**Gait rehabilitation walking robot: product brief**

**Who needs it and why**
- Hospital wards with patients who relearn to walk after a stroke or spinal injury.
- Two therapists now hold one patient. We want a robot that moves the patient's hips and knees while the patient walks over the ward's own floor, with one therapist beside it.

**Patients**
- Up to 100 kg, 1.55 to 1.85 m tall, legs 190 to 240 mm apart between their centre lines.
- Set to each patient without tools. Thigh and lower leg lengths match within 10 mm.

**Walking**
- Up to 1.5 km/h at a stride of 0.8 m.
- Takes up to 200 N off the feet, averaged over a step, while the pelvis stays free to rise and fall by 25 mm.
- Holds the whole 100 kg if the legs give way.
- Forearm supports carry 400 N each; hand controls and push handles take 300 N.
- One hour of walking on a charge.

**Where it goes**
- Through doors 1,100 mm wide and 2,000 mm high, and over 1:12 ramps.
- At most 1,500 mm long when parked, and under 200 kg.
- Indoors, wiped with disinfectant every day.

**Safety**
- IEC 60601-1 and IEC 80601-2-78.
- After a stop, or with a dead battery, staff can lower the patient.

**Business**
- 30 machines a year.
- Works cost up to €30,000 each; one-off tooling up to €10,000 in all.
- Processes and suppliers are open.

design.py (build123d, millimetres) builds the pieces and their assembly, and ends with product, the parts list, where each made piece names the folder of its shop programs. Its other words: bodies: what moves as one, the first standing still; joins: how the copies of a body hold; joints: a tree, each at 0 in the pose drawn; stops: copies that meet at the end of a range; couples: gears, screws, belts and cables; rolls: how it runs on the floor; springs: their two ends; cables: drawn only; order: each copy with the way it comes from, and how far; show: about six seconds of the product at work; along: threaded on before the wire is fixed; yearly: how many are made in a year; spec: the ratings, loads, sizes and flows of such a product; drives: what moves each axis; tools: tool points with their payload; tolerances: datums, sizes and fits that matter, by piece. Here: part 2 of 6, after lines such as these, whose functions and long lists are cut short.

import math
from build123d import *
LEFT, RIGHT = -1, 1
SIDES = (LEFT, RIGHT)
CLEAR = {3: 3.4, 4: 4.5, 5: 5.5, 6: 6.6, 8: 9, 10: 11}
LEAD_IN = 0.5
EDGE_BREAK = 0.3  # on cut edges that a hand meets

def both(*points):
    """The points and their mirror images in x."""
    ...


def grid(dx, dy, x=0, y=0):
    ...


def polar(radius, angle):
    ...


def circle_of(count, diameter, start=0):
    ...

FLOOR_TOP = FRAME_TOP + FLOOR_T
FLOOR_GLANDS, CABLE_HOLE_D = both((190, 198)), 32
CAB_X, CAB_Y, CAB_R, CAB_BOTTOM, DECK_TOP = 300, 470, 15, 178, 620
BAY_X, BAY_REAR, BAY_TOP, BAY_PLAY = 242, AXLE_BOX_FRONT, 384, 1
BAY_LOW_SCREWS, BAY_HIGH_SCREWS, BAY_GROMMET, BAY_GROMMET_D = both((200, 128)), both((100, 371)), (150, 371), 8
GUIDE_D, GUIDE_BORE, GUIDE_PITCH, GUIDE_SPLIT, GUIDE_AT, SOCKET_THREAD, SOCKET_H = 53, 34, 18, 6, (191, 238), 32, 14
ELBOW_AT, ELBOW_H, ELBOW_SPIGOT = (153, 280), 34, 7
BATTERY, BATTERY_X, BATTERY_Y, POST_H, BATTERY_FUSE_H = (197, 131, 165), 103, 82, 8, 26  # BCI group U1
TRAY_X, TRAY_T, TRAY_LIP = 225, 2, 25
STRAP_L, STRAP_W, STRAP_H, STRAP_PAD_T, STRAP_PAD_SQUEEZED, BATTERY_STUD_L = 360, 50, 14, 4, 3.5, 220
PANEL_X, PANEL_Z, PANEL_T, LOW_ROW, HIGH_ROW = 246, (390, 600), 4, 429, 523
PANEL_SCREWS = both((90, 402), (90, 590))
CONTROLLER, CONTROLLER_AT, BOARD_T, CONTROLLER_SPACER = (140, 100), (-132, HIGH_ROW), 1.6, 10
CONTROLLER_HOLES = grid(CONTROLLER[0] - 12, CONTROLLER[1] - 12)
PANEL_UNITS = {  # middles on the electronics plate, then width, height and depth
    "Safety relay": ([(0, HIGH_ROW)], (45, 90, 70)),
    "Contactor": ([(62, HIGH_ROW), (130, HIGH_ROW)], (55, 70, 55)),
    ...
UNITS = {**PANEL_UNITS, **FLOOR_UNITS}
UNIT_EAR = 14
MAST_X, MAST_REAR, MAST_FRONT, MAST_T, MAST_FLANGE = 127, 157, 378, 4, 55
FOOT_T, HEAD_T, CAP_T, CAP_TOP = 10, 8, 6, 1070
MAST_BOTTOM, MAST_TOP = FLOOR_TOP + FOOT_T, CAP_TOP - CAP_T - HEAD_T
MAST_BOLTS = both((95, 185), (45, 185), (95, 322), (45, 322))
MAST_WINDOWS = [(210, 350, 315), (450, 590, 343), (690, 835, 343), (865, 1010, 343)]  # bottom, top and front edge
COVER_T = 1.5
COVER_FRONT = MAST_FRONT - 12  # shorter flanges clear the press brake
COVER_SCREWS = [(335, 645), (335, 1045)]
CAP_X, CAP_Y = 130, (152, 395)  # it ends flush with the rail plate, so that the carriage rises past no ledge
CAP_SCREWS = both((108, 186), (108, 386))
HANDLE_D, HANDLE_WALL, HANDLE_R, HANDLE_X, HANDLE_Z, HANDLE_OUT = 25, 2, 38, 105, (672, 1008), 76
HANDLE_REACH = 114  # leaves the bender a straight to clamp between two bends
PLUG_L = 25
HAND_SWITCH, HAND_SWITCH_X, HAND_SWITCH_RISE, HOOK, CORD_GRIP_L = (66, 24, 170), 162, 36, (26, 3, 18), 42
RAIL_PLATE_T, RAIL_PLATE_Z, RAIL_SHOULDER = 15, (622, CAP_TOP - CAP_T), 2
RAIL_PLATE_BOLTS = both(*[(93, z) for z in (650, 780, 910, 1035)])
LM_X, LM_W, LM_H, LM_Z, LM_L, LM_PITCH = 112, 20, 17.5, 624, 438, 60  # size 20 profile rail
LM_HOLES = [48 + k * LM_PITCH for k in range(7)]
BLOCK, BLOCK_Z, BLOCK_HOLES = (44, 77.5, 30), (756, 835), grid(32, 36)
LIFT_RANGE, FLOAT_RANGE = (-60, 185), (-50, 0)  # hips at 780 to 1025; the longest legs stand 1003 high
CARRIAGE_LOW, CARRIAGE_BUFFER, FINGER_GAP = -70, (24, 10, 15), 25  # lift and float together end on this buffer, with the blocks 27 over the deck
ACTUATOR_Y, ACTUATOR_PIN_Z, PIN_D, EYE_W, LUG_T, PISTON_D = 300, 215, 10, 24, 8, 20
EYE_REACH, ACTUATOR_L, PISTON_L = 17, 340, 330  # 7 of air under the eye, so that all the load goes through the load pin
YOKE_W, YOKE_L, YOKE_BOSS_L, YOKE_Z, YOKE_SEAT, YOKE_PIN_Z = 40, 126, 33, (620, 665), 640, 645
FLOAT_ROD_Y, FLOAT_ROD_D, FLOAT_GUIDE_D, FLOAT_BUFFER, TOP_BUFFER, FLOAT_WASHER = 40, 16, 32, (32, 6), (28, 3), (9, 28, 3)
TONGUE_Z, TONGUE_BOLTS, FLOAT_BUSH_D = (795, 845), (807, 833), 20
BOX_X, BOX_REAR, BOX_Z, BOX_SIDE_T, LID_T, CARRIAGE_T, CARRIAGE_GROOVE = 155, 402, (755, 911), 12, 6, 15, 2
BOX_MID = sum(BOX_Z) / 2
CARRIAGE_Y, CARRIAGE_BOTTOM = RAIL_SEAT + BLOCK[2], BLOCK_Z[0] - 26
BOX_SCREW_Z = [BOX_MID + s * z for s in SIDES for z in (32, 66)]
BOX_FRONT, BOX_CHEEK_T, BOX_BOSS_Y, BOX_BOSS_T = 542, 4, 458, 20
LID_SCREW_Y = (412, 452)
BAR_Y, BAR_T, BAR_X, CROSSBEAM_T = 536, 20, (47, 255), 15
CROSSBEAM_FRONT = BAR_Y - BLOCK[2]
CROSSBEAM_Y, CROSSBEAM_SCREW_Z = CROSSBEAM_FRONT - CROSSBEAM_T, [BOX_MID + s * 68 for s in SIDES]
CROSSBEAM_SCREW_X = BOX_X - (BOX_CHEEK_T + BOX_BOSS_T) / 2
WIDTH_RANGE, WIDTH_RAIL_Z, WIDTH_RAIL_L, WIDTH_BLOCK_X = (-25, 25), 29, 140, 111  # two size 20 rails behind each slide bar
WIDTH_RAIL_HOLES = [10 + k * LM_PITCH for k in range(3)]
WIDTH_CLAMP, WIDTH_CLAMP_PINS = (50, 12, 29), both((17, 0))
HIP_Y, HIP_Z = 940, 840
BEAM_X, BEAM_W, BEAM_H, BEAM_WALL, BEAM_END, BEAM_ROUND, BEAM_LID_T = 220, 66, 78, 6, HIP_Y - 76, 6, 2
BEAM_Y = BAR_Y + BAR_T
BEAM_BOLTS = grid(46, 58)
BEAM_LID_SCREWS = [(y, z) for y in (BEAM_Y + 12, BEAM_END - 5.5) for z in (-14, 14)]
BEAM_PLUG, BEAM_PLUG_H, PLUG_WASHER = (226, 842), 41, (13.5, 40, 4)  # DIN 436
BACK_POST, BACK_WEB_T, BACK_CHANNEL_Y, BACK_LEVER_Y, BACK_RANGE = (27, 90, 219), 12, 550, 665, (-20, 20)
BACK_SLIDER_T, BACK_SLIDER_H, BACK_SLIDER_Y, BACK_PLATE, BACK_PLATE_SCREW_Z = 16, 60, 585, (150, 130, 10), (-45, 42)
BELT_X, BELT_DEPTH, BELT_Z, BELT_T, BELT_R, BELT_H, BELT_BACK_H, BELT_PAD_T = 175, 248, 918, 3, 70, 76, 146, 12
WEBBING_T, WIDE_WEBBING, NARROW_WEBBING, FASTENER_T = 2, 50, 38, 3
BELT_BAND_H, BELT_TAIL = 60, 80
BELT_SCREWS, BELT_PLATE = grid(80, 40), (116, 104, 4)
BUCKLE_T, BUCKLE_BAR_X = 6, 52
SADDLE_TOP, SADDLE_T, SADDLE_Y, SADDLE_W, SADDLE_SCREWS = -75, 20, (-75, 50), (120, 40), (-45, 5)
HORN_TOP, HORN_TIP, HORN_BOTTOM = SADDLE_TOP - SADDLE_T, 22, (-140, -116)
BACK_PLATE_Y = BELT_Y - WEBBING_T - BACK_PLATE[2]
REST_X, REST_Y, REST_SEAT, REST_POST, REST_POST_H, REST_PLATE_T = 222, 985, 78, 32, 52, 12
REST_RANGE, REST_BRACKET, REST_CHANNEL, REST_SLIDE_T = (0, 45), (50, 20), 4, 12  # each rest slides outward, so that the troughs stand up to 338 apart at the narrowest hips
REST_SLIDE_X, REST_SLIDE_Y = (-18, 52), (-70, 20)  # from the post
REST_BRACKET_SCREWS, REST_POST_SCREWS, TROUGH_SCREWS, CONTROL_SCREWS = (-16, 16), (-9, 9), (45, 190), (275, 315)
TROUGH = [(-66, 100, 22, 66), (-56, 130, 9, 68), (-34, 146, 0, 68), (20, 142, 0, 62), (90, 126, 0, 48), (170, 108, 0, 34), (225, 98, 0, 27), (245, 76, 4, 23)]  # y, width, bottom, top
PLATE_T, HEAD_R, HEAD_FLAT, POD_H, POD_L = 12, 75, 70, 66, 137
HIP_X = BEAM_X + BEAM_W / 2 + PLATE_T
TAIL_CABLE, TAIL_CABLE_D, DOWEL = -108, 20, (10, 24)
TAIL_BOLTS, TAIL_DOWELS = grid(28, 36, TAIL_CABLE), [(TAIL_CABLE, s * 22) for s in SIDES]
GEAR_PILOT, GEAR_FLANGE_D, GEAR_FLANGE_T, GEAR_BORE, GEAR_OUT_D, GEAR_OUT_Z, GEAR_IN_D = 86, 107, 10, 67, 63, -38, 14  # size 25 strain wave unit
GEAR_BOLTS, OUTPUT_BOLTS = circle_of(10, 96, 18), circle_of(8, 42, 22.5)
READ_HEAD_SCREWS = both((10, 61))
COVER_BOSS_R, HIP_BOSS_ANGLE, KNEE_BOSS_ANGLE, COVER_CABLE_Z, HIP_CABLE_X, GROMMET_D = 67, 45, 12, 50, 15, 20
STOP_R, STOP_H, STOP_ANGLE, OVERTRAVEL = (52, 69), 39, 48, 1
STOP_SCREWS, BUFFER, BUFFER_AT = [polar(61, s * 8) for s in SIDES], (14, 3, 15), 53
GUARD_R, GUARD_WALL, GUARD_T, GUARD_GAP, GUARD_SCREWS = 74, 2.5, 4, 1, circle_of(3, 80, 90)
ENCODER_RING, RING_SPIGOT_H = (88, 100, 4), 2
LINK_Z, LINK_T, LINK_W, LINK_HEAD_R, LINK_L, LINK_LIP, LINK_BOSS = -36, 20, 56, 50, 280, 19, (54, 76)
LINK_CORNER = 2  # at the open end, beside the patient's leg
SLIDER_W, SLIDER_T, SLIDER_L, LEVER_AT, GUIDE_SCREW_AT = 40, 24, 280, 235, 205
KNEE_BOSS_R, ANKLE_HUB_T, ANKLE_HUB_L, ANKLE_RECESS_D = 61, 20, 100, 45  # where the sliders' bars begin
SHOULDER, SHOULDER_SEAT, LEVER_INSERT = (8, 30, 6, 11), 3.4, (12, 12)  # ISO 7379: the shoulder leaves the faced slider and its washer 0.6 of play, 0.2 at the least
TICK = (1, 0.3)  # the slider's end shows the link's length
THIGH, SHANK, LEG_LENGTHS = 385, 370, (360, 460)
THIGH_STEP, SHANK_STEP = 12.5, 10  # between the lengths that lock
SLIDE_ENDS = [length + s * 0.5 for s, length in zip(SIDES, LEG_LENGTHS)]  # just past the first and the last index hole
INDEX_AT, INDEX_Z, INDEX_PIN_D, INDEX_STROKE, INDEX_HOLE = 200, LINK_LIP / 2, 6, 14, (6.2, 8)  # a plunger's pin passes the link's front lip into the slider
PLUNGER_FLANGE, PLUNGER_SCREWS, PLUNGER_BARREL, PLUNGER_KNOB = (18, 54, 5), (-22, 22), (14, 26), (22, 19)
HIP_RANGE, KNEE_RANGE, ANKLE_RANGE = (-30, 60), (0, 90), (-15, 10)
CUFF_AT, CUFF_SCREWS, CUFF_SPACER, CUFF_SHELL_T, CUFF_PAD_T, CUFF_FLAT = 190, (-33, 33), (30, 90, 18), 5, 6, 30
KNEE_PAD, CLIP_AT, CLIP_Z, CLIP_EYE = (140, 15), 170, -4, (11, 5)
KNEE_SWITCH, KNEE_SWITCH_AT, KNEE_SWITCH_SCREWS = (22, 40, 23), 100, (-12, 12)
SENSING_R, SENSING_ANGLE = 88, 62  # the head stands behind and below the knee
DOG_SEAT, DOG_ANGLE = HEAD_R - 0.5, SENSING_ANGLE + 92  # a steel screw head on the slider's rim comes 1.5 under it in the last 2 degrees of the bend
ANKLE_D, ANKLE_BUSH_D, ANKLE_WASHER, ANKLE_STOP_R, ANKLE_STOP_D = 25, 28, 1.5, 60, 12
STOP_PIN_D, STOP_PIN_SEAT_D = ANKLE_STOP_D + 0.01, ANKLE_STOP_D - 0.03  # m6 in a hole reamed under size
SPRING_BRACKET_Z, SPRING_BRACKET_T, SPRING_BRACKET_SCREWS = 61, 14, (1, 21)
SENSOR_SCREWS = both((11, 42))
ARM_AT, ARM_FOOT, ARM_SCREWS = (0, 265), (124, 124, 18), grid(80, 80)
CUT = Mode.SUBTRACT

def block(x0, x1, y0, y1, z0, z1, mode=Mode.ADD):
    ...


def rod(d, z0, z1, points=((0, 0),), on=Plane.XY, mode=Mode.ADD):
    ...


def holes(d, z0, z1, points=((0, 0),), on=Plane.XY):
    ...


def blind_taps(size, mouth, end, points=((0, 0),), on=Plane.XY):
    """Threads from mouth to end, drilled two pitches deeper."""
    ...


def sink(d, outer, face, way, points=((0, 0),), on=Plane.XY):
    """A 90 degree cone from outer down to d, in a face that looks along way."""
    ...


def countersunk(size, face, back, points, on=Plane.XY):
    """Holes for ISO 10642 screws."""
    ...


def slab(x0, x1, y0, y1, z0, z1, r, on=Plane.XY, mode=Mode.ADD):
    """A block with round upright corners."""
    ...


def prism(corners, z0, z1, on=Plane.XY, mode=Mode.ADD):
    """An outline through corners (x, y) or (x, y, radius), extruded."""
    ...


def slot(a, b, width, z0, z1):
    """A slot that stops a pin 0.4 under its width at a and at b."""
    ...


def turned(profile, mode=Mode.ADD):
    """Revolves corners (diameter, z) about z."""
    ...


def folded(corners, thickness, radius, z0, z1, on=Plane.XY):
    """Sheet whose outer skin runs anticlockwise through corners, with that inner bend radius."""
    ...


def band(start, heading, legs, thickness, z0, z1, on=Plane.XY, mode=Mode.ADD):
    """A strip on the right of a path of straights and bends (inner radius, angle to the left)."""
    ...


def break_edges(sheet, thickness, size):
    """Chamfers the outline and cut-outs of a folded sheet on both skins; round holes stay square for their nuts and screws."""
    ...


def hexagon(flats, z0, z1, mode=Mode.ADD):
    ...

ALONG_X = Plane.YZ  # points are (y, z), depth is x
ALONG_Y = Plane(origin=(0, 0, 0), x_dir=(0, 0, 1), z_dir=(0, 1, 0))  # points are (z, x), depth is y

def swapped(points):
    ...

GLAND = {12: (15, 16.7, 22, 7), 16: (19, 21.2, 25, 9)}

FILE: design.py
def make_battery_strap():
    """A channel that one knob draws down on both batteries, whatever their height."""
    with BuildPart() as strap:
        half = STRAP_W / 2
        folded([(-half, STRAP_H), (-half, 0), (half, 0), (half, STRAP_H)], TRAY_T, TRAY_T, -STRAP_L / 2, STRAP_L / 2, ALONG_X)
        holes(10, 0, TRAY_T)
    return strap.part


def make_battery_pad():
    with BuildPart() as pad:
        half = STRAP_W / 2 - 2 * TRAY_T
        slab(-STRAP_L / 2, STRAP_L / 2, -half, half, 0, STRAP_PAD_T, 3)
        holes(12, 0, STRAP_PAD_T)
    return pad.part


TERMINALS = both((72, 42))


def make_battery():
    with BuildPart() as battery:
        slab(-BATTERY[0] / 2, BATTERY[0] / 2, -BATTERY[1] / 2, BATTERY[1] / 2, 0, BATTERY[2], 6)
        rod(16, BATTERY[2], BATTERY[2] + POST_H, TERMINALS)
        holes(6, BATTERY[2] - 2, BATTERY[2] + POST_H, TERMINALS)
    return battery.part


def make_battery_fuse():
    """Screws into the plus terminal, so that no lead is unfused."""
    with BuildPart() as fuse:
        slab(-11, 11, -11, 11, 0, BATTERY_FUSE_H, 3)
        rod(6, -8, 0)
    return fuse.part


def unit_screws(name):
    return [(0, s * (UNITS[name][1][1] + UNIT_EAR) / 2) for s in SIDES]


def unit_holes(units):
    return [(at[0] + x, at[1] + y) for name, (middles, _) in units.items() for at in middles for x, y in unit_screws(name)]


def make_unit(name):
    """A bought electrical unit with two mounting ears and a stepped front."""
    width, height, depth = UNITS[name][1]
    with BuildPart() as unit:
        slab(-width / 2, width / 2, -height / 2, height / 2, 0, depth - 8, 3)
        block(4 - width / 2, width / 2 - 4, 4 - height / 2, height / 2 - 4, depth - 8, depth)
        slab(-10, 10, -height / 2 - UNIT_EAR, height / 2 + UNIT_EAR, 0, 3, 3)
        holes(CLEAR[4], 0, 3, unit_screws(name))
    return unit.part


PANEL_CABLE_HOLES = both(*[(x, LOW_ROW) for x in (148, 186, 224)])


def make_electronics_plate():
    with BuildPart() as plate:
        slab(-PANEL_X, PANEL_X, *PANEL_Z, 0, PANEL_T, 5)
        holes(CLEAR[4] + 1, 0, PANEL_T, PANEL_SCREWS)
        holes(CABLE_HOLE_D, 0, PANEL_T, PANEL_CABLE_HOLES)
        holes(3, 0, PANEL_T, [(CONTROLLER_AT[0] + x, CONTROLLER_AT[1] + z) for x, z in CONTROLLER_HOLES])
        holes(4, 0, PANEL_T, unit_holes(PANEL_UNITS))
    return plate.part


def make_controller_board():
    with BuildPart() as board:
        block(-CONTROLLER[0] / 2, CONTROLLER[0] / 2, -CONTROLLER[1] / 2, CONTROLLER[1] / 2, 0, BOARD_T)
        holes(3.2, 0, BOARD_T, CONTROLLER_HOLES)
    return board.part


# Mast, welded, and column

def make_mast_foot():
    with BuildPart() as foot:
        slab(-MAST_X, MAST_X, MAST_REAR, BAY_REAR, 0, FOOT_T, 1.5)
        holes(CLEAR[10], 0, FOOT_T, MAST_BOLTS)
    return foot.part


def mast_side(side):
    with BuildPart() as channel:
        edge = MAST_X - MAST_FLANGE
        folded([(edge, MAST_REAR), (MAST_X, MAST_REAR), (MAST_X, MAST_FRONT), (edge, MAST_FRONT)], MAST_T, MAST_T, MAST_BOTTOM, MAST_TOP)
        slab(BAY_REAR - MAST_T, MAST_FRONT + 10, FLOOR_TOP, BAY_TOP + MAST_T, edge, MAST_X, MAST_T, ALONG_X, CUT)
        for low, high, ahead in MAST_WINDOWS:
            slab(MAST_REAR + 35, ahead, low, high, MAST_X - MAST_T, MAST_X, 20, ALONG_X, CUT)
        front = MAST_FRONT - MAST_T, MAST_FRONT
        holes(CLEAR[8], *front, [(z, x) for x, z in RAIL_PLATE_BOLTS if x > 0], ALONG_Y)
        holes(4, *front, [(z, x) for x, z in PANEL_SCREWS if x > 0], ALONG_Y)
        holes(CLEAR[8], MAST_REAR, MAST_REAR + MAST_T, [(z, HANDLE_X) for z in HANDLE_Z], ALONG_Y)
        holes(12, *front, [(z, HANDLE_X) for z in HANDLE_Z], ALONG_Y)  # for the driver
        holes(4, MAST_X - MAST_T, MAST_X, COVER_SCREWS, ALONG_X)
        holes(24, MAST_X - MAST_T, MAST_X, [(ELBOW_AT[1], DECK_TOP + ELBOW_H)], ALONG_X)
        if side == LEFT:
            mirror(about=Plane.YZ, mode=Mode.REPLACE)
    return channel.part


def make_mast_side_left():
    return mast_side(LEFT)


def make_mast_side_right():
    return mast_side(RIGHT)


def make_mast_brace():
    """Takes the place of the front flanges, where the sides are cut back for the heel bay."""
    with BuildPart() as brace:
        block(-MAST_X, MAST_X, MAST_BOTTOM, BAY_TOP, 0, MAST_T)
        slab(-80, 80, MAST_BOTTOM + 35, BAY_TOP - 40, 0, MAST_T, 20, mode=CUT)
        holes(4, 0, MAST_T, BAY_HIGH_SCREWS)
    return brace.part


CAP_PLUGS = {"serial": (-70, 340), "supply": (36, 350), "hand switch": (96, 340)}


def make_mast_head():
    with BuildPart() as head:
        slab(-MAST_X, MAST_X, MAST_REAR, MAST_FRONT, 0, HEAD_T, 8)
        slab(-108, 108, 203, 366, 0, HEAD_T, 12, mode=CUT)
        holes(5, 0, HEAD_T, CAP_SCREWS[:2])
    return head.part


def make_actuator_lug():
    with BuildPart() as lug:
        prism([(-30, MAST_BOTTOM), (30, MAST_BOTTOM), (14, ACTUATOR_PIN_Z + 15, 12), (-14, ACTUATOR_PIN_Z + 15, 12)], 0, LUG_T)
        holes(PIN_D + 0.2, 0, LUG_T, [(0, ACTUATOR_PIN_Z)])
    return lug.part


def make_column_cover(edge_break=EDGE_BREAK):
    with BuildPart() as cover:
        x, y = MAST_X + COVER_T, MAST_REAR - COVER_T
        folded([(-x, COVER_FRONT), (-x, y), (x, y), (x, COVER_FRONT)], COVER_T, 2, DECK_TOP, CAP_TOP - CAP_T)
        holes(10, y, MAST_REAR, [(z, s * HANDLE_X) for z in HANDLE_Z for s in SIDES], ALONG_Y)
        holes(5, -x, x, COVER_SCREWS, ALONG_X)
        holes(24, -x, x, [(ELBOW_AT[1], DECK_TOP + ELBOW_H)], ALONG_X)
        break_edges(cover, COVER_T, edge_break)
    return cover.part


def make_column_cap():
    with BuildPart() as cap:
        slab(-CAP_X, CAP_X, *CAP_Y, 0, CAP_T, 3)
        holes(CLEAR[5] + 0.5, 0, CAP_T, CAP_SCREWS)
        holes(CLEAR[6], 0, CAP_T, [(ARM_AT[0] + x, ARM_AT[1] + y) for x, y in ARM_SCREWS])
        holes(12, 0, CAP_T, CAP_PLUGS.values())
    return cap.part


def make_gland(d):
    flats, cap, high, bore = GLAND[d]
    with BuildPart() as gland:
        hexagon(flats, 0, 3.5)
        turned([(0, -8), (d, -8), (d, 5.5), (cap, 5.5), (cap, high - 5), (d, high), (0, high)])
        holes(bore, -8, high)
    return gland.part


def make_blanking_plug():
    with BuildPart() as plug:
        hexagon(15, 0, 3.5)
        rod(12, -6, 0)
    return plug.part


def handle_path():
    half = (HANDLE_Z[1] - HANDLE_Z[0]) / 2
    return [(0, 0, half), (0, -HANDLE_OUT, half), (HANDLE_REACH, -HANDLE_OUT, half), (HANDLE_REACH, -HANDLE_OUT, -half), (0, -HANDLE_OUT, -half), (0, 0, -half)]


def make_handle():
    with BuildPart() as handle:
        with BuildLine() as path:
            corners = [Vector(p) for p in handle_path()]
            at = corners[0]
            for before, corner, after in zip(corners, corners[1:], corners[2:]):
                way_in, way_out = (corner - before).normalized(), (after - corner).normalized()
                Line(at, corner - way_in * HANDLE_R)
                at = corner + way_out * HANDLE_R
                TangentArc(corner - way_in * HANDLE_R, at, tangent=way_in)
            Line(at, corners[-1])
        with BuildSketch(Plane(corners[0], z_dir=(0, -1, 0))):
            Circle(HANDLE_D / 2)
            Circle(HANDLE_D / 2 - HANDLE_WALL, mode=CUT)
        sweep(path=path.wire())
    return handle.part


def make_handle_plug():
    with BuildPart() as plug:
        d = HANDLE_D - 2 * HANDLE_WALL - 0.2
        turned([(8, 0), (d - 2, 0), (d, 1), (d, PLUG_L - 1), (d - 2, PLUG_L), (8, PLUG_L)])
    return plug.part


def make_hand_switch():
    """From the middle of the handle's tube, which its hook hangs on; its keys look forward."""
    with BuildPart() as switch:
        (wide, deep, long), (hook_w, hook_t, tail), r = HAND_SWITCH, HOOK, HANDLE_D / 2
        rear, top, bottom = r + 5, HAND_SWITCH_RISE, HAND_SWITCH_RISE - long
        prism([(rear, bottom + 26, 20), (rear + 7, bottom, 2), (rear + deep, bottom, 2), (rear + deep, top, 2), (rear + 12, top, 2), (rear, r + 8, 6)], -wide / 2, wide / 2, ALONG_X)
        fillet([e for e in switch.edges() if abs(e.center().X) > wide / 2 - 0.01], 1.5)
        for s in SIDES:  # the seam between its two shells
            block(s * (wide / 2 - 0.5), s * wide / 2, rear + deep - 7, rear + deep - 6, bottom, top, CUT)
        band((rear + 2, r), 180, [rear + 2, (r, 90), tail], hook_t, -hook_w / 2, hook_w / 2, ALONG_X)
        block(-hook_w / 2, hook_w / 2, r, rear + 2, -35, r + 1)
        rod(18, rear + deep, rear + deep + 1.5, grid(34, 30, -15), ALONG_Y)  # up, down, free the legs, free the wheels
        with Locations((0, rear + deep - 8, bottom - CORD_GRIP_L / 2)):
            Cone(4, 6.5, CORD_GRIP_L)
    return switch.part


# Lift

SLOT_Z = TONGUE_Z[0] + CARRIAGE_LOW - CARRIAGE_BUFFER[1], TONGUE_Z[1] + LIFT_RANGE[1] + FINGER_GAP


def make_rail_plate():
    with BuildPart() as plate:
        half, top = MAST_X + 1, RAIL_PLATE_T + RAIL_SHOULDER
        block(-half, half, *RAIL_PLATE_Z, 0, RAIL_PLATE_T)
        block(LM_W / 2 - LM_X, LM_X - LM_W / 2, *RAIL_PLATE_Z, RAIL_PLATE_T, top)
        slab(-YOKE_W / 2 - 3, YOKE_W / 2 + 3, *SLOT_Z, 0, top, 10, mode=CUT)
        holes(5, 0, top, both(*[(LM_X, LM_Z + z) for z in LM_HOLES]))
        holes(CLEAR[8], 0, top, RAIL_PLATE_BOLTS)
        holes(15, 8, top, RAIL_PLATE_BOLTS)
        blind_taps(5, RAIL_PLATE_Z[1], RAIL_PLATE_Z[1] - 12, [(y - MAST_FRONT, x) for x, y in CAP_SCREWS[2:]], ALONG_Y)
    return plate.part


def make_carriage_buffer():
    with BuildPart() as buffer:
        Box(*CARRIAGE_BUFFER)
    return buffer.part


def rail_section(more):
    half = LM_W / 2 + more
    side = [(half, -more), (half, 6), (half - 2.5, 8.5), (half - 2.5, 11.5), (half, 14), (half, LM_H + more)]
    return swapped(side + [(-x, z) for x, z in side[::-1]])


def make_profile_rail(length, screws):
    with BuildPart() as rail:
        prism(rail_section(0), 0, length, ALONG_Y)
        holes(6, 0, LM_H, [(0, y) for y in screws])
        holes(9.5, 9, LM_H, [(0, y) for y in screws])
    return rail.part


def make_rail_block():
    with BuildPart() as runner:
        block(-BLOCK[0] / 2, BLOCK[0] / 2, -25, 25, 4.6, BLOCK[2])
        block(0.5 - BLOCK[0] / 2, BLOCK[0] / 2 - 0.5, -BLOCK[1] / 2, BLOCK[1] / 2, 4.6, BLOCK[2] - 1)
        prism(rail_section(0.04), -BLOCK[1], BLOCK[1], ALONG_Y, CUT)
        holes(5, BLOCK[2] - 7, BLOCK[2], BLOCK_HOLES)
    return runner.part


def make_actuator():
    """From its lower pin."""
    with BuildPart() as case:
        slab(-EYE_REACH, EYE_REACH, -EYE_REACH, 40, -EYE_W / 2 + 0.2, EYE_W / 2 - 0.2, EYE_REACH - 1, ALONG_X)
        slab(-36, 36, -95, 30, 22, 85, 22)
        rod(44, 85, ACTUATOR_L)
        rod(60, 85, 205, [(0, -60)])
        prism([(x, y - 60) for x, y in circle_of(6, 11.5)], 205, 217)  # with no battery at all, a 10 mm spanner lowers the lift
        holes(PISTON_D + 0.1, 35, ACTUATOR_L)
        holes(PIN_D + 0.1, -EYE_W, EYE_W, on=ALONG_X)
    return case.part


def make_actuator_rod():
    """From its upper pin."""
    with BuildPart() as piston:
        rod(PISTON_D, -PISTON_L, 15)
        holes(PIN_D + 0.1, -PISTON_D, PISTON_D, on=ALONG_X)
    return piston.part


def make_clevis_pin():
    with BuildPart() as pin:
        d, grip = PIN_D - 0.05, YOKE_W + 0.3
        turned([(0, 3), (13, 3), (14, 2.5), (14, 0), (d, 0), (d, -grip), (8, -grip), (8, -grip - 1.1), (d, -grip - 1.1), (d, -grip - 3.2), (d - 1.6, -grip - 4), (0, -grip - 4)])
    return pin.part


def make_load_pin():
    """Weighs what the lift carries; its keeper stands over the mast's foot, so that it can't turn."""
    with BuildPart() as pin:
        add(make_clevis_pin())
        rod(18, 0, 20)
        block(0, ACTUATOR_PIN_Z - MAST_BOTTOM - 0.5, -9, 9, 0, 4)
    return pin.part


FLOAT_RODS, YOKE_GRUB_Z = [(0, s * FLOAT_ROD_Y) for s in SIDES], 7


def make_yoke():
    with BuildPart() as yoke:
        high, seat = YOKE_Z[1] - YOKE_Z[0], YOKE_SEAT - YOKE_Z[0]
        slab(-YOKE_W / 2, YOKE_W / 2, -YOKE_L / 2, YOKE_L / 2, 0, seat, 6)
        block(-YOKE_W / 2, YOKE_W / 2, -YOKE_BOSS_L / 2, YOKE_BOSS_L / 2, seat, high)
        holes(PISTON_D + 0.25, 0, high)
        holes(PIN_D + 0.1, -YOKE_W, YOKE_W, [(0, YOKE_PIN_Z - YOKE_Z[0])], ALONG_X)
        holes(10, 0, seat, FLOAT_RODS)
        holes(6, 0, YOKE_W, [(0, YOKE_GRUB_Z)], ALONG_X)
    return yoke.part


FLOAT_STOP = TONGUE_Z[0] - YOKE_SEAT + FLOAT_RANGE[0] - FLOAT_BUFFER[1]
FLOAT_ROD_L = TONGUE_Z[1] - YOKE_SEAT + FLOAT_RANGE[1] + TOP_BUFFER[1]


def make_float_rod():
    with BuildPart() as guide:
        d = FLOAT_ROD_D - 0.06
        turned([(0, -18), (8, -18), (10, -17), (10, -3), (7.8, -3), (7.8, 0), (FLOAT_GUIDE_D, 0), (FLOAT_GUIDE_D, FLOAT_STOP - 1), (FLOAT_GUIDE_D - 2, FLOAT_STOP), (d, FLOAT_STOP), (d, FLOAT_ROD_L - 1), (d - 2, FLOAT_ROD_L), (0, FLOAT_ROD_L)])
        blind_taps(8, FLOAT_ROD_L, FLOAT_ROD_L - 16)  # at assembly a long stud in each rod draws the tongue down on the springs
        holes(5.5, -FLOAT_GUIDE_D, FLOAT_GUIDE_D, [(0, 20)], ALONG_X)  # for a tommy bar
    return guide.part


def make_tongue():
    with BuildPart() as tongue:
        high, end = TONGUE_Z[1] - TONGUE_Z[0], CARRIAGE_Y - ACTUATOR_Y
        prism([(-YOKE_W / 2, -YOKE_L / 2, 6), (YOKE_W / 2, -YOKE_L / 2, 6), (YOKE_W / 2, end), (-YOKE_W / 2, end)], 0, high)
        holes(FLOAT_BUSH_D, 0, high, FLOAT_RODS)
        sink(FLOAT_BUSH_D, FLOAT_BUSH_D + 2 * LEAD_IN, high, 1, FLOAT_RODS)
        blind_taps(8, end, end - 18, [(z - TONGUE_Z[0], 0) for z in TONGUE_BOLTS], ALONG_Y)
    return tongue.part


# Carriage

BLOCK_SCREWS = [(x + dx, z + dz) for x, z in both(*[(LM_X, z) for z in BLOCK_Z]) for dx, dz in BLOCK_HOLES]

def make_carriage_plate():
    with BuildPart() as plate:
        half = BOX_X - BOX_SIDE_T + CARRIAGE_GROOVE
        block(-half, half, CARRIAGE_BOTTOM, BOX_Z[1], 0, CARRIAGE_T)
        holes(CLEAR[5], 0, CARRIAGE_T, BLOCK_SCREWS)
        holes(CLEAR[8], 0, CARRIAGE_T, [(0, z) for z in TONGUE_BOLTS])
        for s in SIDES:
            blind_taps(5, s * half, s * (half - 12), [(z, CARRIAGE_T / 2) for z in BOX_SCREW_Z], ALONG_X)
    return plate.part


def make_box_side():
    """x runs forward, y up from its middle, z from the outside inward; its cheek hides the width rails' blocks."""
    with BuildPart() as side:
        half, notch = (BOX_Z[1] - BOX_Z[0]) / 2, HIP_Z + BEAM_H / 2 + 1 - BOX_MID
        block(BOX_REAR, BOX_FRONT, -half, half, 0, BOX_CHEEK_T)
        block(BOX_REAR, CROSSBEAM_Y, -half, half, 0, BOX_SIDE_T)
        block(BOX_BOSS_Y, CROSSBEAM_Y, -half, half, 0, BOX_BOSS_T)
        slab(CROSSBEAM_FRONT + 4, BOX_FRONT + 10, -notch, notch, 0, BOX_CHEEK_T, 7, mode=CUT)
        block(CARRIAGE_Y - 0.05, CARRIAGE_Y + CARRIAGE_T + 0.05, -half, half, BOX_SIDE_T - CARRIAGE_GROOVE, BOX_SIDE_T, CUT)
        countersunk(5, 0, BOX_SIDE_T, [(CARRIAGE_Y + CARRIAGE_T / 2, z - BOX_MID) for z in BOX_SCREW_Z])
        blind_taps(8, CROSSBEAM_Y, CROSSBEAM_Y - 22, [(z - BOX_MID, BOX_X - CROSSBEAM_SCREW_X) for z in CROSSBEAM_SCREW_Z], ALONG_X)
        for s in SIDES:
            blind_taps(4, s * half, s * (half - 8), [(BOX_SIDE_T / 2, x) for x in LID_SCREW_Y], ALONG_Y)
    return side.part


LID_SCREWS = both(*[(BOX_X - BOX_SIDE_T / 2, y) for y in LID_SCREW_Y])
CROSSBEAM_SCREWS = both(*[(CROSSBEAM_SCREW_X, z) for z in CROSSBEAM_SCREW_Z])
WIDTH_BLOCKS = both(*[(WIDTH_BLOCK_X, HIP_Z + s * WIDTH_RAIL_Z) for s in SIDES])
WIDTH_BLOCK_SCREWS = [(x + dx, z + dz) for x, z in WIDTH_BLOCKS for dz, dx in BLOCK_HOLES]
CLAMP_PINS = both(*[(WIDTH_BLOCK_X + x, HIP_Z) for x, _ in WIDTH_CLAMP_PINS])
BACK_POST_X, BACK_POST_SCREW_Z = -BACK_SLIDER_T / 2 - BACK_WEB_T, (-30, 0, 30)
BACK_POST_SCREWS = [(-BACK_POST_X - BACK_POST[0] / 2, HIP_Z + z) for z in BACK_POST_SCREW_Z]


def make_box_lid():
    with BuildPart() as lid:
        notch, front = LM_X + BLOCK[0] / 2 + 2, BOX_FRONT
        half = [(notch, CARRIAGE_Y, 3), (notch, BOX_REAR), (BOX_X + 3, BOX_REAR, 3), (BOX_X + 3, front, 3)]
        prism(half + [(-c[0], *c[1:]) for c in half[::-1]], 0, LID_T)
        countersunk(4, LID_T, 0, LID_SCREWS)
    return lid.part


def make_crossbeam():
    with BuildPart() as beam:
        half = BOX_X - BOX_CHEEK_T - 0.3
        block(-half, half, *BOX_Z, 0, CROSSBEAM_T)
        holes(CLEAR[8], 0, CROSSBEAM_T, CROSSBEAM_SCREWS)
        holes(CLEAR[10], 0, CROSSBEAM_T, BACK_POST_SCREWS)
        holes(CLEAR[5], 0, CROSSBEAM_T, WIDTH_BLOCK_SCREWS)
        holes(6, 0, CROSSBEAM_T, CLAMP_PINS)
    return beam.part


def make_width_clamp():
    """Floats on two pins, so that the lever squeezes the slide bar and puts no load on the rails."""
    with BuildPart() as clamp:
        length, high, deep = WIDTH_CLAMP
        block(-length / 2, length / 2, -high / 2, high / 2, 0, deep)
        holes(8, 0, deep)
        holes(6.2, 0, deep, WIDTH_CLAMP_PINS)
    return clamp.part


def make_slide_bar():
    """x runs outward, z from its rear face forward."""
    with BuildPart() as bar:
        slab(*BAR_X, -BEAM_H / 2, BEAM_H / 2, 0, BAR_T, BEAM_ROUND)
        slot((WIDTH_BLOCK_X - WIDTH_RANGE[1], 0), (WIDTH_BLOCK_X - WIDTH_RANGE[0], 0), 8.4, 0, BAR_T)
        blind_taps(5, 0, 13, [(BAR_X[0] + x, s * WIDTH_RAIL_Z) for x in WIDTH_RAIL_HOLES for s in SIDES])
        holes(CLEAR[8], 0, BAR_T, [(BEAM_X + x, y) for x, y in BEAM_BOLTS])
        holes(SOCKET_THREAD, 0, BAR_T, [(BEAM_X, 0)])
    return bar.part


def make_hip_beam():
    """x runs forward, z from its outer face inward; the channel carries the leg's cables."""
    with BuildPart() as beam:
        half, room = BEAM_H / 2, BEAM_H / 2 - BEAM_WALL
        block(BEAM_Y, BEAM_END, -half, half, 0, BEAM_W)
        fillet(beam.edges().filter_by(Axis.X).group_by(Axis.Z)[0], BEAM_ROUND)
        slab(BEAM_Y + 28, BEAM_END - 11, -room, room, 18, BEAM_W, 11, mode=CUT)
        slab(BEAM_Y + 28, BEAM_END - 66, -room, room, BEAM_WALL, 18, 11, mode=CUT)
        holes(8, 0, 18, [(HIP_Y + x, y) for x, y in TAIL_BOLTS])
        holes(TAIL_CABLE_D, 0, 18, [(HIP_Y + TAIL_CABLE, 0)])
        holes(DOWEL[0], 0, 18, [(HIP_Y + x, y) for x, y in TAIL_DOWELS])
        holes(24, BEAM_Y, BEAM_Y + 28, [(0, BEAM_W / 2)], ALONG_X)
        blind_taps(8, BEAM_Y, BEAM_Y + 18, [(y, BEAM_W / 2 + x) for x, y in BEAM_BOLTS], ALONG_X)
        blind_taps(4, BEAM_W, BEAM_W - 8, BEAM_LID_SCREWS)
        holes(12, -half, half, [(BEAM_X + BEAM_W / 2 - BEAM_PLUG[0], BEAM_PLUG[1])], ALONG_Y)
    return beam.part


def make_beam_plug():
    with BuildPart() as plug:
        hexagon(17, 0, 4)
        turned([(0, -10), (12, -10), (12, 8), (16, 8), (16, 20), (14, 20), (14, 32), (8, BEAM_PLUG_H), (0, BEAM_PLUG_H)])
    return plug.part


def make_plug_washer():
    with BuildPart() as washer:
        bore, side, thick = PLUG_WASHER
        block(-side / 2, side / 2, -side / 2, side / 2, 0, thick)
        holes(bore, 0, thick)
    return washer.part


def make_limit_switch():
    """Hangs under the hip beam, and senses the thigh at the end of its swing."""
    with BuildPart() as switch:
        rod(12, -8, 0)
        hexagon(17, 0, 5)
        slab(-11, 11, -13, 13, 5, 36, 2)
        rod(18, -19, 19, [(26, 0)], ALONG_Y)
    return switch.part


def make_beam_lid():
    with BuildPart() as lid:
        slab(BEAM_Y + 1, BEAM_END, -BEAM_H / 2, BEAM_H / 2, 0, BEAM_LID_T, 2)
        holes(CLEAR[4], 0, BEAM_LID_T, BEAM_LID_SCREWS)
    return lid.part


def make_back_post():
    """x runs forward, y up from the hips, z across; the lips of its channel carry the patient's weight."""
    with BuildPart() as post:
        (wide, high, length), room = BACK_POST, BACK_SLIDER_H / 2 + 0.1
        tip = CROSSBEAM_FRONT + length
        block(CROSSBEAM_FRONT, tip, -high / 2, high / 2, 0, wide)
        slab(BACK_CHANNEL_Y, tip + 20, -room, room, BACK_WEB_T, wide, 9, mode=CUT)
        holes(LEVER_INSERT[0], 0, BACK_WEB_T, [(BACK_LEVER_Y, 0)])
        blind_taps(10, CROSSBEAM_FRONT, CROSSBEAM_FRONT + 28, [(z, wide / 2) for z in BACK_POST_SCREW_Z], ALONG_X)
    return post.part


def make_back_slider():
    """Sets belt and saddle forward or back, until the patient's hips lie on the drives' axis."""
    with BuildPart() as slider:
        half, top, rear, tip = BACK_SLIDER_H / 2, BELT_Z - HIP_Z + BACK_PLATE_SCREW_Z[1] + 14, BACK_PLATE_Y - 45, HIP_Y + HORN_TIP
        horn = [(rear - 8, -half, 9), (rear, HORN_BOTTOM[0], 30), (HIP_Y - 60, HORN_BOTTOM[1], 100), (tip, HORN_BOTTOM[1], 6), (tip, HORN_TOP, 3), (BACK_PLATE_Y, HORN_TOP, 25)]
        prism([(BACK_SLIDER_Y, -half, 3), *horn, (BACK_PLATE_Y, top, 3), (BACK_PLATE_Y - 30, top, 8), (rear, half, 9), (BACK_SLIDER_Y, half, 3)], 0, BACK_SLIDER_T)
        slot((BACK_LEVER_Y - BACK_RANGE[1], 0), (BACK_LEVER_Y - BACK_RANGE[0], 0), 8.4, 0, BACK_SLIDER_T)
        blind_taps(8, BACK_PLATE_Y, BACK_PLATE_Y - 22, [(BELT_Z - HIP_Z + z, BACK_SLIDER_T / 2) for z in BACK_PLATE_SCREW_Z], ALONG_X)
        countersunk(5, HORN_BOTTOM[1], HORN_TOP, [(BACK_SLIDER_T / 2, HIP_Y + y) for y in SADDLE_SCREWS], ALONG_Y)
    return slider.part


def make_saddle():
    """Narrow at the nose, so that the thighs swing past it."""
    with BuildPart() as saddle:
        (rear, nose), (wide, narrow) = SADDLE_Y, SADDLE_W
        half = [(wide / 2, rear, 22), (wide / 2, rear + 50, 30), (narrow / 2, 10, 40), (narrow / 2, nose, 18)]
        prism(half + [(-x, y, r) for x, y, r in half[::-1]], 0, SADDLE_T)
        fillet(saddle.edges().group_by(Axis.Z)[-1], 10)
        holes(5, 0, 11, [(0, y) for y in SADDLE_SCREWS])
    return saddle.part


def make_back_plate():
    with BuildPart() as plate:
        wide, high, thick = BACK_PLATE
        slab(-wide / 2, wide / 2, -high / 2, high / 2, 0, thick, 20)
        countersunk(8, thick, 0, [(0, z) for z in BACK_PLATE_SCREW_Z])
        holes(CLEAR[5], 0, thick, BELT_SCREWS)
    return plate.part


def make_belt_plate():
    """Lies between belt and pad, and clamps belt and band to the back plate."""
    with BuildPart() as plate:
        wide, high, thick = BELT_PLATE
        slab(-wide / 2, wide / 2, -high / 2, high / 2, 0, thick, 12)
        holes(5, 0, thick, BELT_SCREWS)
    return plate.part


def belt_layer(inset, thickness, start, ends):
    """A layer of the belt, high at the back; from start it takes the legs of its left end, and goes round to the right one."""
    flat, corner = BELT_X - BELT_R, (BELT_R - inset - thickness, 90)
    side = [*ends, corner, BELT_DEPTH - 2 * BELT_R, corner]
    band(*start, [*side, 2 * flat, *side[::-1]], thickness, -BELT_H / 2, BELT_H / 2)
    half = [(BELT_H / 2, flat - 2), (BELT_BACK_H / 2, flat - 36, 30), (BELT_BACK_H / 2, 36 - flat, 30), (BELT_H / 2, 2 - flat)]
    prism(half + [(-c[0], *c[1:]) for c in half[::-1]], inset, inset + thickness, ALONG_Y)


def make_waist_belt():
    """Heavy polyester webbing; its ends narrow, and are drawn tight round the buckle's bars."""
    with BuildPart() as belt:
        flat, tail = BELT_X - BELT_R, BELT_DEPTH + BUCKLE_T + BELT_T
        belt_layer(0, BELT_T, ((-BUCKLE_BAR_X - BELT_TAIL, tail), 0), [BELT_TAIL, (BUCKLE_T / 2, -180), flat - BUCKLE_BAR_X])
        for s in SIDES:
            end, edge = s * WIDE_WEBBING / 2, s * BELT_H / 2
            prism([(end, 30 - flat), (edge, 2 - flat), (edge, flat - 2), (end, flat - 30)], BELT_DEPTH - BELT_T, tail, ALONG_Y, CUT)
            block(-BELT_X, BELT_X, BELT_DEPTH + 1, tail, end, edge, CUT)
        holes(CLEAR[5], 0, BELT_T, swapped(BELT_SCREWS), ALONG_Y)
    return belt.part


def make_belt_pad():
    with BuildPart() as pad:
        belt_layer(BELT_T, BELT_PAD_T, ((BELT_R + BELT_PAD_T - BELT_X, BELT_DEPTH - BELT_T - BELT_PAD_T), 180), [BELT_PAD_T])
    return pad.part


def make_belt_band():
    """Webbing, sewn round the belt's back and sides."""
    with BuildPart() as strap:
        side = [BELT_DEPTH - 2 * BELT_R, (BELT_R, 90)]
        band((-BELT_X, BELT_DEPTH - BELT_R), 270, [*side, 2 * (BELT_X - BELT_R), *side[::-1]], WEBBING_T, -BELT_BAND_H / 2, BELT_BAND_H / 2)
        holes(CLEAR[5], -WEBBING_T, 0, swapped(BELT_SCREWS), ALONG_Y)
    return strap.part


def make_belt_buckle():
    """Two locking adjuster bars beside a release knob."""
    with BuildPart() as buckle:
        wide, bar = (WIDE_WEBBING + 1) / 2, BUCKLE_T - 0.1
        slab(-BUCKLE_BAR_X - 9, BUCKLE_BAR_X + 9, -wide - 7, wide + 7, 0, BUCKLE_T, 6)
        for s in SIDES:
            block(s * (BUCKLE_BAR_X - 10), s * BUCKLE_BAR_X, -wide, wide, 0, BUCKLE_T, CUT)
            rod(bar, -wide, wide, [(BUCKLE_T / 2, s * BUCKLE_BAR_X)], ALONG_Y)
        turned([(0, BUCKLE_T), (56, BUCKLE_T), (52, 16), (36, 16), (34, 20), (0, 20)])
    return buckle.part


REST_LEVER, REST_FLOOR = (HIP_X - PLATE_T / 2 - REST_X, HIP_Y - REST_Y), REST_BRACKET[1] - REST_CHANNEL


def make_rest_bracket():
    """On the hip plate; y runs forward from the hips' axis, and its channel runs outward."""
    with BuildPart() as bracket:
        (wide, high), (rear, front) = REST_BRACKET, (y - REST_LEVER[1] for y in REST_SLIDE_Y)
        slab(-wide / 2, wide / 2, rear - 8, front + 8, 0, high, 5)
        block(-wide, wide, rear - 0.15, front + 0.15, REST_FLOOR, high, CUT)
        holes(LEVER_INSERT[0], 0, REST_FLOOR)
        holes(CLEAR[6], 0, high, [(0, y) for y in REST_BRACKET_SCREWS])
        holes(11, REST_FLOOR - 7, high, [(0, y) for y in REST_BRACKET_SCREWS])
    return bracket.part


def rest_slide(side):
    """From the post; the right one's slot lies toward +x."""
    with BuildPart() as slide:
        x, y = REST_LEVER
        slab(*REST_SLIDE_X, *REST_SLIDE_Y, 0, REST_SLIDE_T, 5)
        slot((x - REST_RANGE[1], y), (x - REST_RANGE[0], y), 8.4, 0, REST_SLIDE_T)
        countersunk(6, 0, REST_SLIDE_T, [(x, 0) for x in REST_POST_SCREWS])
        if side == LEFT:
            mirror(about=Plane.YZ, mode=Mode.REPLACE)
    return slide.part


def make_rest_slide_left():
    return rest_slide(LEFT)


def make_rest_slide_right():
    return rest_slide(RIGHT)


def make_rest_post():
    with BuildPart() as post:
        block(-REST_POST / 2, REST_POST / 2, -REST_POST / 2, REST_POST / 2, 0, REST_POST_H)
        blind_taps(6, 0, 18, [(x, 0) for x in REST_POST_SCREWS])
        blind_taps(6, REST_POST_H, REST_POST_H - 18, [(0, y) for y in REST_POST_SCREWS])
    return post.part


def make_rest_plate():
    with BuildPart() as plate:
        slab(-26, 26, -28, CONTROL_SCREWS[1] + 18, 0, REST_PLATE_T, 10)
        countersunk(6, REST_PLATE_T, 0, [(0, y) for y in REST_POST_SCREWS])
        holes(CLEAR[6], 0, REST_PLATE_T, [(0, y) for y in TROUGH_SCREWS + CONTROL_SCREWS])
    return plate.part


def make_forearm_trough():
    with BuildPart() as trough:
        for y, width, bottom, top in TROUGH:
            with BuildSketch(Plane.XZ.offset(-y)):
                half, hollow = width / 2, min((y - TROUGH[0][0]) / 2 + 1, (top - bottom) * 0.5)
                with BuildLine():
                    Line((-half * 0.45, bottom), (half * 0.45, bottom))
                    for s in SIDES:
                        Spline((s * half * 0.45, bottom), (s * half, top - 3), tangents=[(s, 0), (s * 0.15, 1)])
                        ThreePointArc((s * half, top - 3), (s * (half - 4), top), (s * (half - 9), top - 1))
                    ThreePointArc((9 - half, top - 1), (0, top - 1 - hollow), (half - 9, top - 1))
                make_face()
        loft(ruled=True)
        holes(6, 0, 11, [(0, y) for y in TROUGH_SCREWS])
    return trough.part


CONTROL_AT, CONTROL_H = sum(CONTROL_SCREWS) / 2, 34
STICK_D, STICK_BALL, STICK_DOME, STICK_TILT = 8, 8, 19, 18


def make_control_box():
    with BuildPart() as box:
        slab(-34, 34, -42, 42, 0, CONTROL_H, 6)
        rod(48, CONTROL_H, CONTROL_H + 3)
        with Locations((0, 0, CONTROL_H)):
            Sphere(STICK_DOME)
            Sphere(STICK_BALL + 0.1, mode=CUT)
        gate, (run, flare) = STICK_D / math.cos(math.radians(STICK_TILT)), polar(STICK_DOME + 2, STICK_TILT)
        turned([(0, CONTROL_H), (gate, CONTROL_H), (gate + 2 * flare, CONTROL_H + run), (0, CONTROL_H + run)], CUT)
        holes(6, 0, 11, [(0, y - CONTROL_AT) for y in CONTROL_SCREWS])
    return box.part


def make_steering_knob():
    """The stick with its boot, from its pivot."""
    with BuildPart() as knob:
        turned([(0, 11), (38, 11), (36, 17), (28, 19), (25, 26), (13, 30), (12, 40), (17, 48), (17, 62), (0, 63)])
        Sphere(STICK_DOME + 0.3, mode=CUT)
        Sphere(STICK_BALL)
        rod(STICK_D, 0, STICK_DOME + 2)
    return knob.part


# Hip and knee modules

def joint_outline(r, pod, inset=0):
    """Round with a flat above and below; the hip's has a pod toward -x."""
    with BuildSketch() as outline:
        Circle(r - inset)
        Rectangle(4 * r, 2 * (r - HEAD_R + HEAD_FLAT - inset), mode=Mode.INTERSECT)
        if pod:
            with Locations(((inset - POD_L) / 2, 0)):
                RectangleRounded(POD_L - inset, POD_H - 2 * inset, 10 - inset)
            fillet([v for v in outline.vertices() if abs(abs(v.Y) - POD_H / 2 + inset) < 0.01 and v.X > -r], 9 + inset)
    return outline.sketch


def boss_points(angle):
    return grid(*(2 * v for v in polar(COVER_BOSS_R, angle)))


def stop_angles(low, high):
    """Where the blocks stand whose buffers meet the link just past low and high, counted forward from straight down."""
    return [end + way * (OVERTRAVEL + STOP_ANGLE) - 90 for way, end in zip(SIDES, (low, high))]


def stop_screws(angles):
    return [tuple(Vector(p).rotate(Axis.Z, a))[:2] for a in angles for p in STOP_SCREWS]


HIP_STOPS, KNEE_STOPS = stop_angles(*HIP_RANGE), stop_angles(-KNEE_RANGE[1], KNEE_RANGE[0])
READ_HEAD_HOLE = (35, 53)


def make_stop_block():
    """About the joint's axis; either end face lies flat against the link's side."""
    with BuildPart() as stop:
        apex, (u, v) = (LINK_W / 2 + BUFFER[1]) / math.sin(math.radians(STOP_ANGLE)), polar(STOP_R[1], STOP_ANGLE)
        with BuildSketch() as outline:
            Circle(STOP_R[1])
            Circle(STOP_R[0], mode=CUT)
            Polygon((apex, 0), (apex + u, -v), (apex + u, v), align=None, mode=Mode.INTERSECT)
            fillet([c for c in outline.vertices() if abs(c.Y) > 1], 1)
        extrude(amount=STOP_H)
        blind_taps(8, 0, 16, STOP_SCREWS)
    return stop.part


def make_stop_buffer():
    with BuildPart() as buffer:
        Box(*BUFFER)
    return buffer.part


def joint_holes(boss_angle, stops):
    holes(GEAR_PILOT, 0, PLATE_T)
    sink(GEAR_PILOT, GEAR_PILOT + 2 * LEAD_IN, PLATE_T, 1)
    holes(5, 0, PLATE_T, GEAR_BOLTS)
    holes(CLEAR[8], 0, PLATE_T, stop_screws(stops))
    holes(5.5, 0, PLATE_T, [READ_HEAD_HOLE])
    holes(CLEAR[4], 0, PLATE_T, boss_points(boss_angle))


def make_hip_plate():
    with BuildPart() as plate:
        with BuildSketch() as outline:
            add(joint_outline(HEAD_R, True))
            with Locations((0, REST_SEAT / 2)):
                RectangleRounded(60, REST_SEAT, 3)
            fillet([v for v in outline.vertices() if abs(abs(v.X) - 30) < 0.01 and 60 < v.Y < HEAD_FLAT], 6.5)
        extrude(amount=PLATE_T)
        joint_holes(HIP_BOSS_ANGLE, HIP_STOPS)
        sink(GEAR_PILOT, GEAR_PILOT + 2 * LEAD_IN, 0, -1)
        holes(3, 0, PLATE_T, READ_HEAD_SCREWS)
        holes(CLEAR[8], 0, PLATE_T, TAIL_BOLTS)
        holes(DOWEL[0], 0, PLATE_T, TAIL_DOWELS)  # reamed together with the beam
        holes(TAIL_CABLE_D, 0, PLATE_T, [(TAIL_CABLE, 0)])
        blind_taps(6, REST_SEAT, REST_SEAT - 13, [(PLATE_T / 2, x) for x in REST_BRACKET_SCREWS], ALONG_Y)
    return plate.part


def leg_settings(pitch):
    shortest, longest = LEG_LENGTHS
    return [shortest + k * pitch for k in range(round((longest - shortest) / pitch) + 1)]


def slider_bar(head, thickness, root, pitch):
    """The head, and from root on the thicker bar that slides in a leg link, with its slot and index holes; z = 0 is the face that it runs on."""
    with BuildSketch() as outline:
        add(head)
        with Locations((0, SLIDER_L / 2)):
            RectangleRounded(SLIDER_W, SLIDER_L, 5)
        fillet([v for v in outline.vertices() if abs(abs(v.X) - SLIDER_W / 2) < 0.01 and 5 < v.Y < HEAD_R], 6.5)
    extrude(outline.sketch, thickness)
    extrude(outline.sketch & root, SLIDER_T, dir=(0, 0, 1))
    slot((0, SLIDE_ENDS[0] - LEVER_AT), (0, SLIDE_ENDS[1] - GUIDE_SCREW_AT), 8.4, 0, SLIDER_T)
    holes(INDEX_HOLE[0], SLIDER_W / 2, SLIDER_W / 2 - INDEX_HOLE[1], [(length - INDEX_AT, INDEX_Z) for length in leg_settings(pitch)], ALONG_X)


DOG = Plane((0, 0, PLATE_T / 2), (0, 0, 1), (*polar(1, 270 - DOG_ANGLE), 0))  # z points out of the rim


def thigh_slider(side):
    """x runs forward and y up from the knee; the bar stands out toward +z on the right one."""
    with BuildPart() as slider:
        with BuildSketch(mode=Mode.PRIVATE) as root:
            Rectangle(SLIDER_W + 10, SLIDER_L, align=(Align.CENTER, Align.MIN))
            Circle(KNEE_BOSS_R, mode=CUT)
        slider_bar(joint_outline(HEAD_R, False), PLATE_T, root.sketch, THIGH_STEP)
        joint_holes(KNEE_BOSS_ANGLE, KNEE_STOPS)
        blind_taps(3, 0, 10, READ_HEAD_SCREWS)
        slab(-SLIDER_T, SLIDER_T, -9, 9, DOG_SEAT, HEAD_R, 1, DOG, CUT)
        blind_taps(6, DOG_SEAT, DOG_SEAT - 10, on=DOG)
        if side == LEFT:
            mirror(about=Plane.XY, mode=Mode.REPLACE)
    return slider.part


def make_thigh_slider_left():
    return thigh_slider(LEFT)


def make_thigh_slider_right():
    return thigh_slider(RIGHT)


def on_shank(u, v):
    """A point of the footboard, toe up at its stop, in the shank slider's coordinates."""
    p = Vector(u, v).rotate(Axis.Z, ANKLE_RANGE[1])
    return p.X, p.Y


SPRING_BRACKET_HOLES = [on_shank(u, SPRING_BRACKET_Z + SPRING_BRACKET_T / 2) for u in SPRING_BRACKET_SCREWS]


def shank_slider(side):
    """x runs forward and y up from the ankle; the right one's recess for the pin's head looks toward +z."""
    with BuildPart() as slider:
        with BuildSketch(mode=Mode.PRIVATE) as head:
            hub, tip = 28, ANKLE_STOP_D / 2 + 10
            u, v = polar(1, math.degrees(math.acos((hub - tip) / ANKLE_STOP_R)))
            Circle(hub)
            Polygon((hub * u, -hub * v), (ANKLE_STOP_R + tip * u, -tip * v), (ANKLE_STOP_R + tip * u, tip * v), (hub * u, hub * v), align=None)
            with Locations((ANKLE_STOP_R, 0)):
                Circle(tip)
        with BuildSketch(mode=Mode.PRIVATE) as root:
            with Locations((0, ANKLE_HUB_L)):
                Rectangle(LINK_W, SLIDER_L, align=(Align.CENTER, Align.MIN))
        slider_bar(head.sketch, ANKLE_HUB_T, root.sketch, SHANK_STEP)
        holes(ANKLE_RECESS_D, PLATE_T, ANKLE_HUB_T)
        holes(ANKLE_BUSH_D, 0, PLATE_T)
        holes(STOP_PIN_SEAT_D, 0, ANKLE_HUB_T, [(ANKLE_STOP_R, 0)])
        sink(ANKLE_BUSH_D, ANKLE_BUSH_D + 2 * LEAD_IN, 0, -1)
        holes(CLEAR[6], 0, ANKLE_HUB_T, SPRING_BRACKET_HOLES)
        holes(11, PLATE_T, ANKLE_HUB_T, SPRING_BRACKET_HOLES)
        blind_taps(3, ANKLE_HUB_T, ANKLE_HUB_T - 10, SENSOR_SCREWS)
        if side == LEFT:
            mirror(about=Plane.XY, mode=Mode.REPLACE)
    return slider.part


def make_shank_slider_left():
    return shank_slider(LEFT)


def make_shank_slider_right():
    return shank_slider(RIGHT)


TICKS = [(s, SLIDER_L - length) for s, pitch in zip(SIDES, (THIGH_STEP, SHANK_STEP)) for length in leg_settings(pitch)]  # one lip marks the thigh's settings, the other the shank's
GUARD_TOP = -PLATE_T - LINK_Z - GUARD_GAP


def make_leg_link():
    """Hangs along -y; z = 0 is the face that the slider runs on. The boss between its lips closes the guard's notch."""
    with BuildPart() as link:
        with BuildSketch() as outline:
            Circle(LINK_HEAD_R)
            with Locations((0, -LINK_L / 2)):
                Rectangle(LINK_W, LINK_L)
            fillet([v for v in outline.vertices() if abs(abs(v.X) - LINK_W / 2) < 0.01 and -LINK_HEAD_R < v.Y < 0], 6.5)
        extrude(amount=-LINK_T)
        block(-LINK_W / 2, LINK_W / 2, -LINK_L, 0, 0, LINK_LIP)
        holes(2 * LINK_BOSS[0], 0, LINK_LIP)
        slab(-SLIDER_W / 2 - 0.05, SLIDER_W / 2 + 0.05, -LINK_L - 10, -LINK_BOSS[1], 0, LINK_LIP, 6.5, mode=CUT)
        fillet(link.edges().filter_by(Axis.Z).group_by(Axis.Y)[0], LINK_CORNER)
        with Locations(*[(s * LINK_W / 4, y, LINK_LIP) for s, y in TICKS]):
            Box(LINK_W / 2, TICK[0], 2 * TICK[1], mode=CUT)
        rod(ENCODER_RING[0] - 0.05, 0, RING_SPIGOT_H)
        holes(GEAR_OUT_D, GEAR_OUT_Z - LINK_Z, RING_SPIGOT_H)
        sink(GEAR_OUT_D, GEAR_OUT_D + 2 * LEAD_IN, RING_SPIGOT_H, 1)
        holes(58, -LINK_T, 8.5 - LINK_T)
        holes(CLEAR[8], -LINK_T, 0, OUTPUT_BOLTS)
        holes(LEVER_INSERT[0], -LINK_T, 0, [(0, -LEVER_AT)])
        holes(SHOULDER[2], -LINK_T, 0, [(0, -GUIDE_SCREW_AT)])
        holes(SHOULDER[0], -SHOULDER_SEAT, 0, [(0, -GUIDE_SCREW_AT)])
        blind_taps(4, -LINK_T, 10 - LINK_T, GUARD_SCREWS)
        holes(5, -LINK_T, 0, [(0, y - CUFF_AT) for y in CUFF_SCREWS])
        for s in SIDES:
            blind_taps(4, s * LINK_W / 2, s * (LINK_W / 2 - 9), [(-CLIP_AT, CLIP_Z)] + [(y - KNEE_SWITCH_AT, -LINK_T / 2) for y in KNEE_SWITCH_SCREWS], ALONG_X)
            holes(INDEX_PIN_D, s * LINK_W / 2, 0, [(-INDEX_AT, INDEX_Z)], ALONG_X)  # H7; in both lips, so that the link serves either leg
            holes(4, s * LINK_W / 2, 0, [(y - INDEX_AT, INDEX_Z) for y in PLUNGER_SCREWS], ALONG_X)
    return link.part


def make_joint_guard():
    """A drum that turns with the link, and keeps fingers and clothes from its stops."""
    with BuildPart() as guard:
        low, outside, inside = -LINK_T - GUARD_T, 2 * GUARD_R, 2 * (GUARD_R - GUARD_WALL)
        turned([(0, low), (outside - 4, low), (outside, low + 2), (outside, GUARD_TOP), (inside, GUARD_TOP), (inside, -LINK_T), (0, -LINK_T)])
        block(-LINK_W / 2 - 0.4, LINK_W / 2 + 0.4, -GUARD_R, 0, -LINK_T, GUARD_TOP, CUT)
        countersunk(4, low, -LINK_T, GUARD_SCREWS)
    return guard.part


def make_cable_clip():
    """A P-clip; its eye runs along y."""
    with BuildPart() as clip:
        block(-5, CLIP_EYE[0], -5, 5, 0, 1.5)
        rod(2 * CLIP_EYE[1], -5, 5, [CLIP_EYE[::-1]], ALONG_Y)
        holes(6.5, -5, 5, [CLIP_EYE[::-1]], ALONG_Y)
        holes(CLEAR[4], 0, 1.5)
    return clip.part


def make_knee_switch():
    """On the rear edge of the shank's link; x points outward."""
    with BuildPart() as switch:
        wide, long, deep = KNEE_SWITCH
        slab(-wide / 2, wide / 2, -long / 2, long / 2, 0, deep, 2)
        holes(CLEAR[4], 0, deep, [(0, y) for y in KNEE_SWITCH_SCREWS])
    return switch.part


SENSING_RUN = Vector(KNEE_SWITCH_AT, -(LINK_W + KNEE_SWITCH[2]) / 2) + polar(SENSING_R, 180 - SENSING_ANGLE)


def make_sensing_arm():
    """Along y from the switch's side; its head senses the dog at the end of the knee's bend."""
    with BuildPart() as arm:
        middle = (LINK_T - PLATE_T) / 2 - LINK_Z
        rod(9, KNEE_SWITCH[0] / 2, middle, on=ALONG_X)
        rod(14, middle - 4, middle + 4, on=ALONG_X)
        block(middle - 2, middle + 2, 0, SENSING_RUN.length, -4, 4)
        rod(12, middle - 4, middle + 4, [(SENSING_RUN.length, 0)], ALONG_X)
    return arm.part


def make_reducer_case():
    with BuildPart() as case:
        pilot = GEAR_PILOT - 0.03
        turned([(GEAR_OUT_D + 0.1, -33), (pilot - 2, -33), (pilot, -32), (pilot, 0), (GEAR_FLANGE_D, 0), (GEAR_FLANGE_D, GEAR_FLANGE_T), (GEAR_BORE + 1, GEAR_FLANGE_T), (GEAR_BORE, GEAR_FLANGE_T - 0.5), (GEAR_BORE, 4.5), (GEAR_OUT_D + 0.1, 4.5)])
        holes(CLEAR[5], 0, GEAR_FLANGE_T, GEAR_BOLTS)
    return case.part

def make_reducer_output():
    with BuildPart() as cup:
        d = GEAR_OUT_D - 0.03
        turned([(0, GEAR_OUT_Z), (d, GEAR_OUT_Z), (d, 4), (61, 4), (61, -20), (0, -20)])
        holes(8, GEAR_OUT_Z, GEAR_OUT_Z + 15, OUTPUT_BOLTS)
    return cup.part
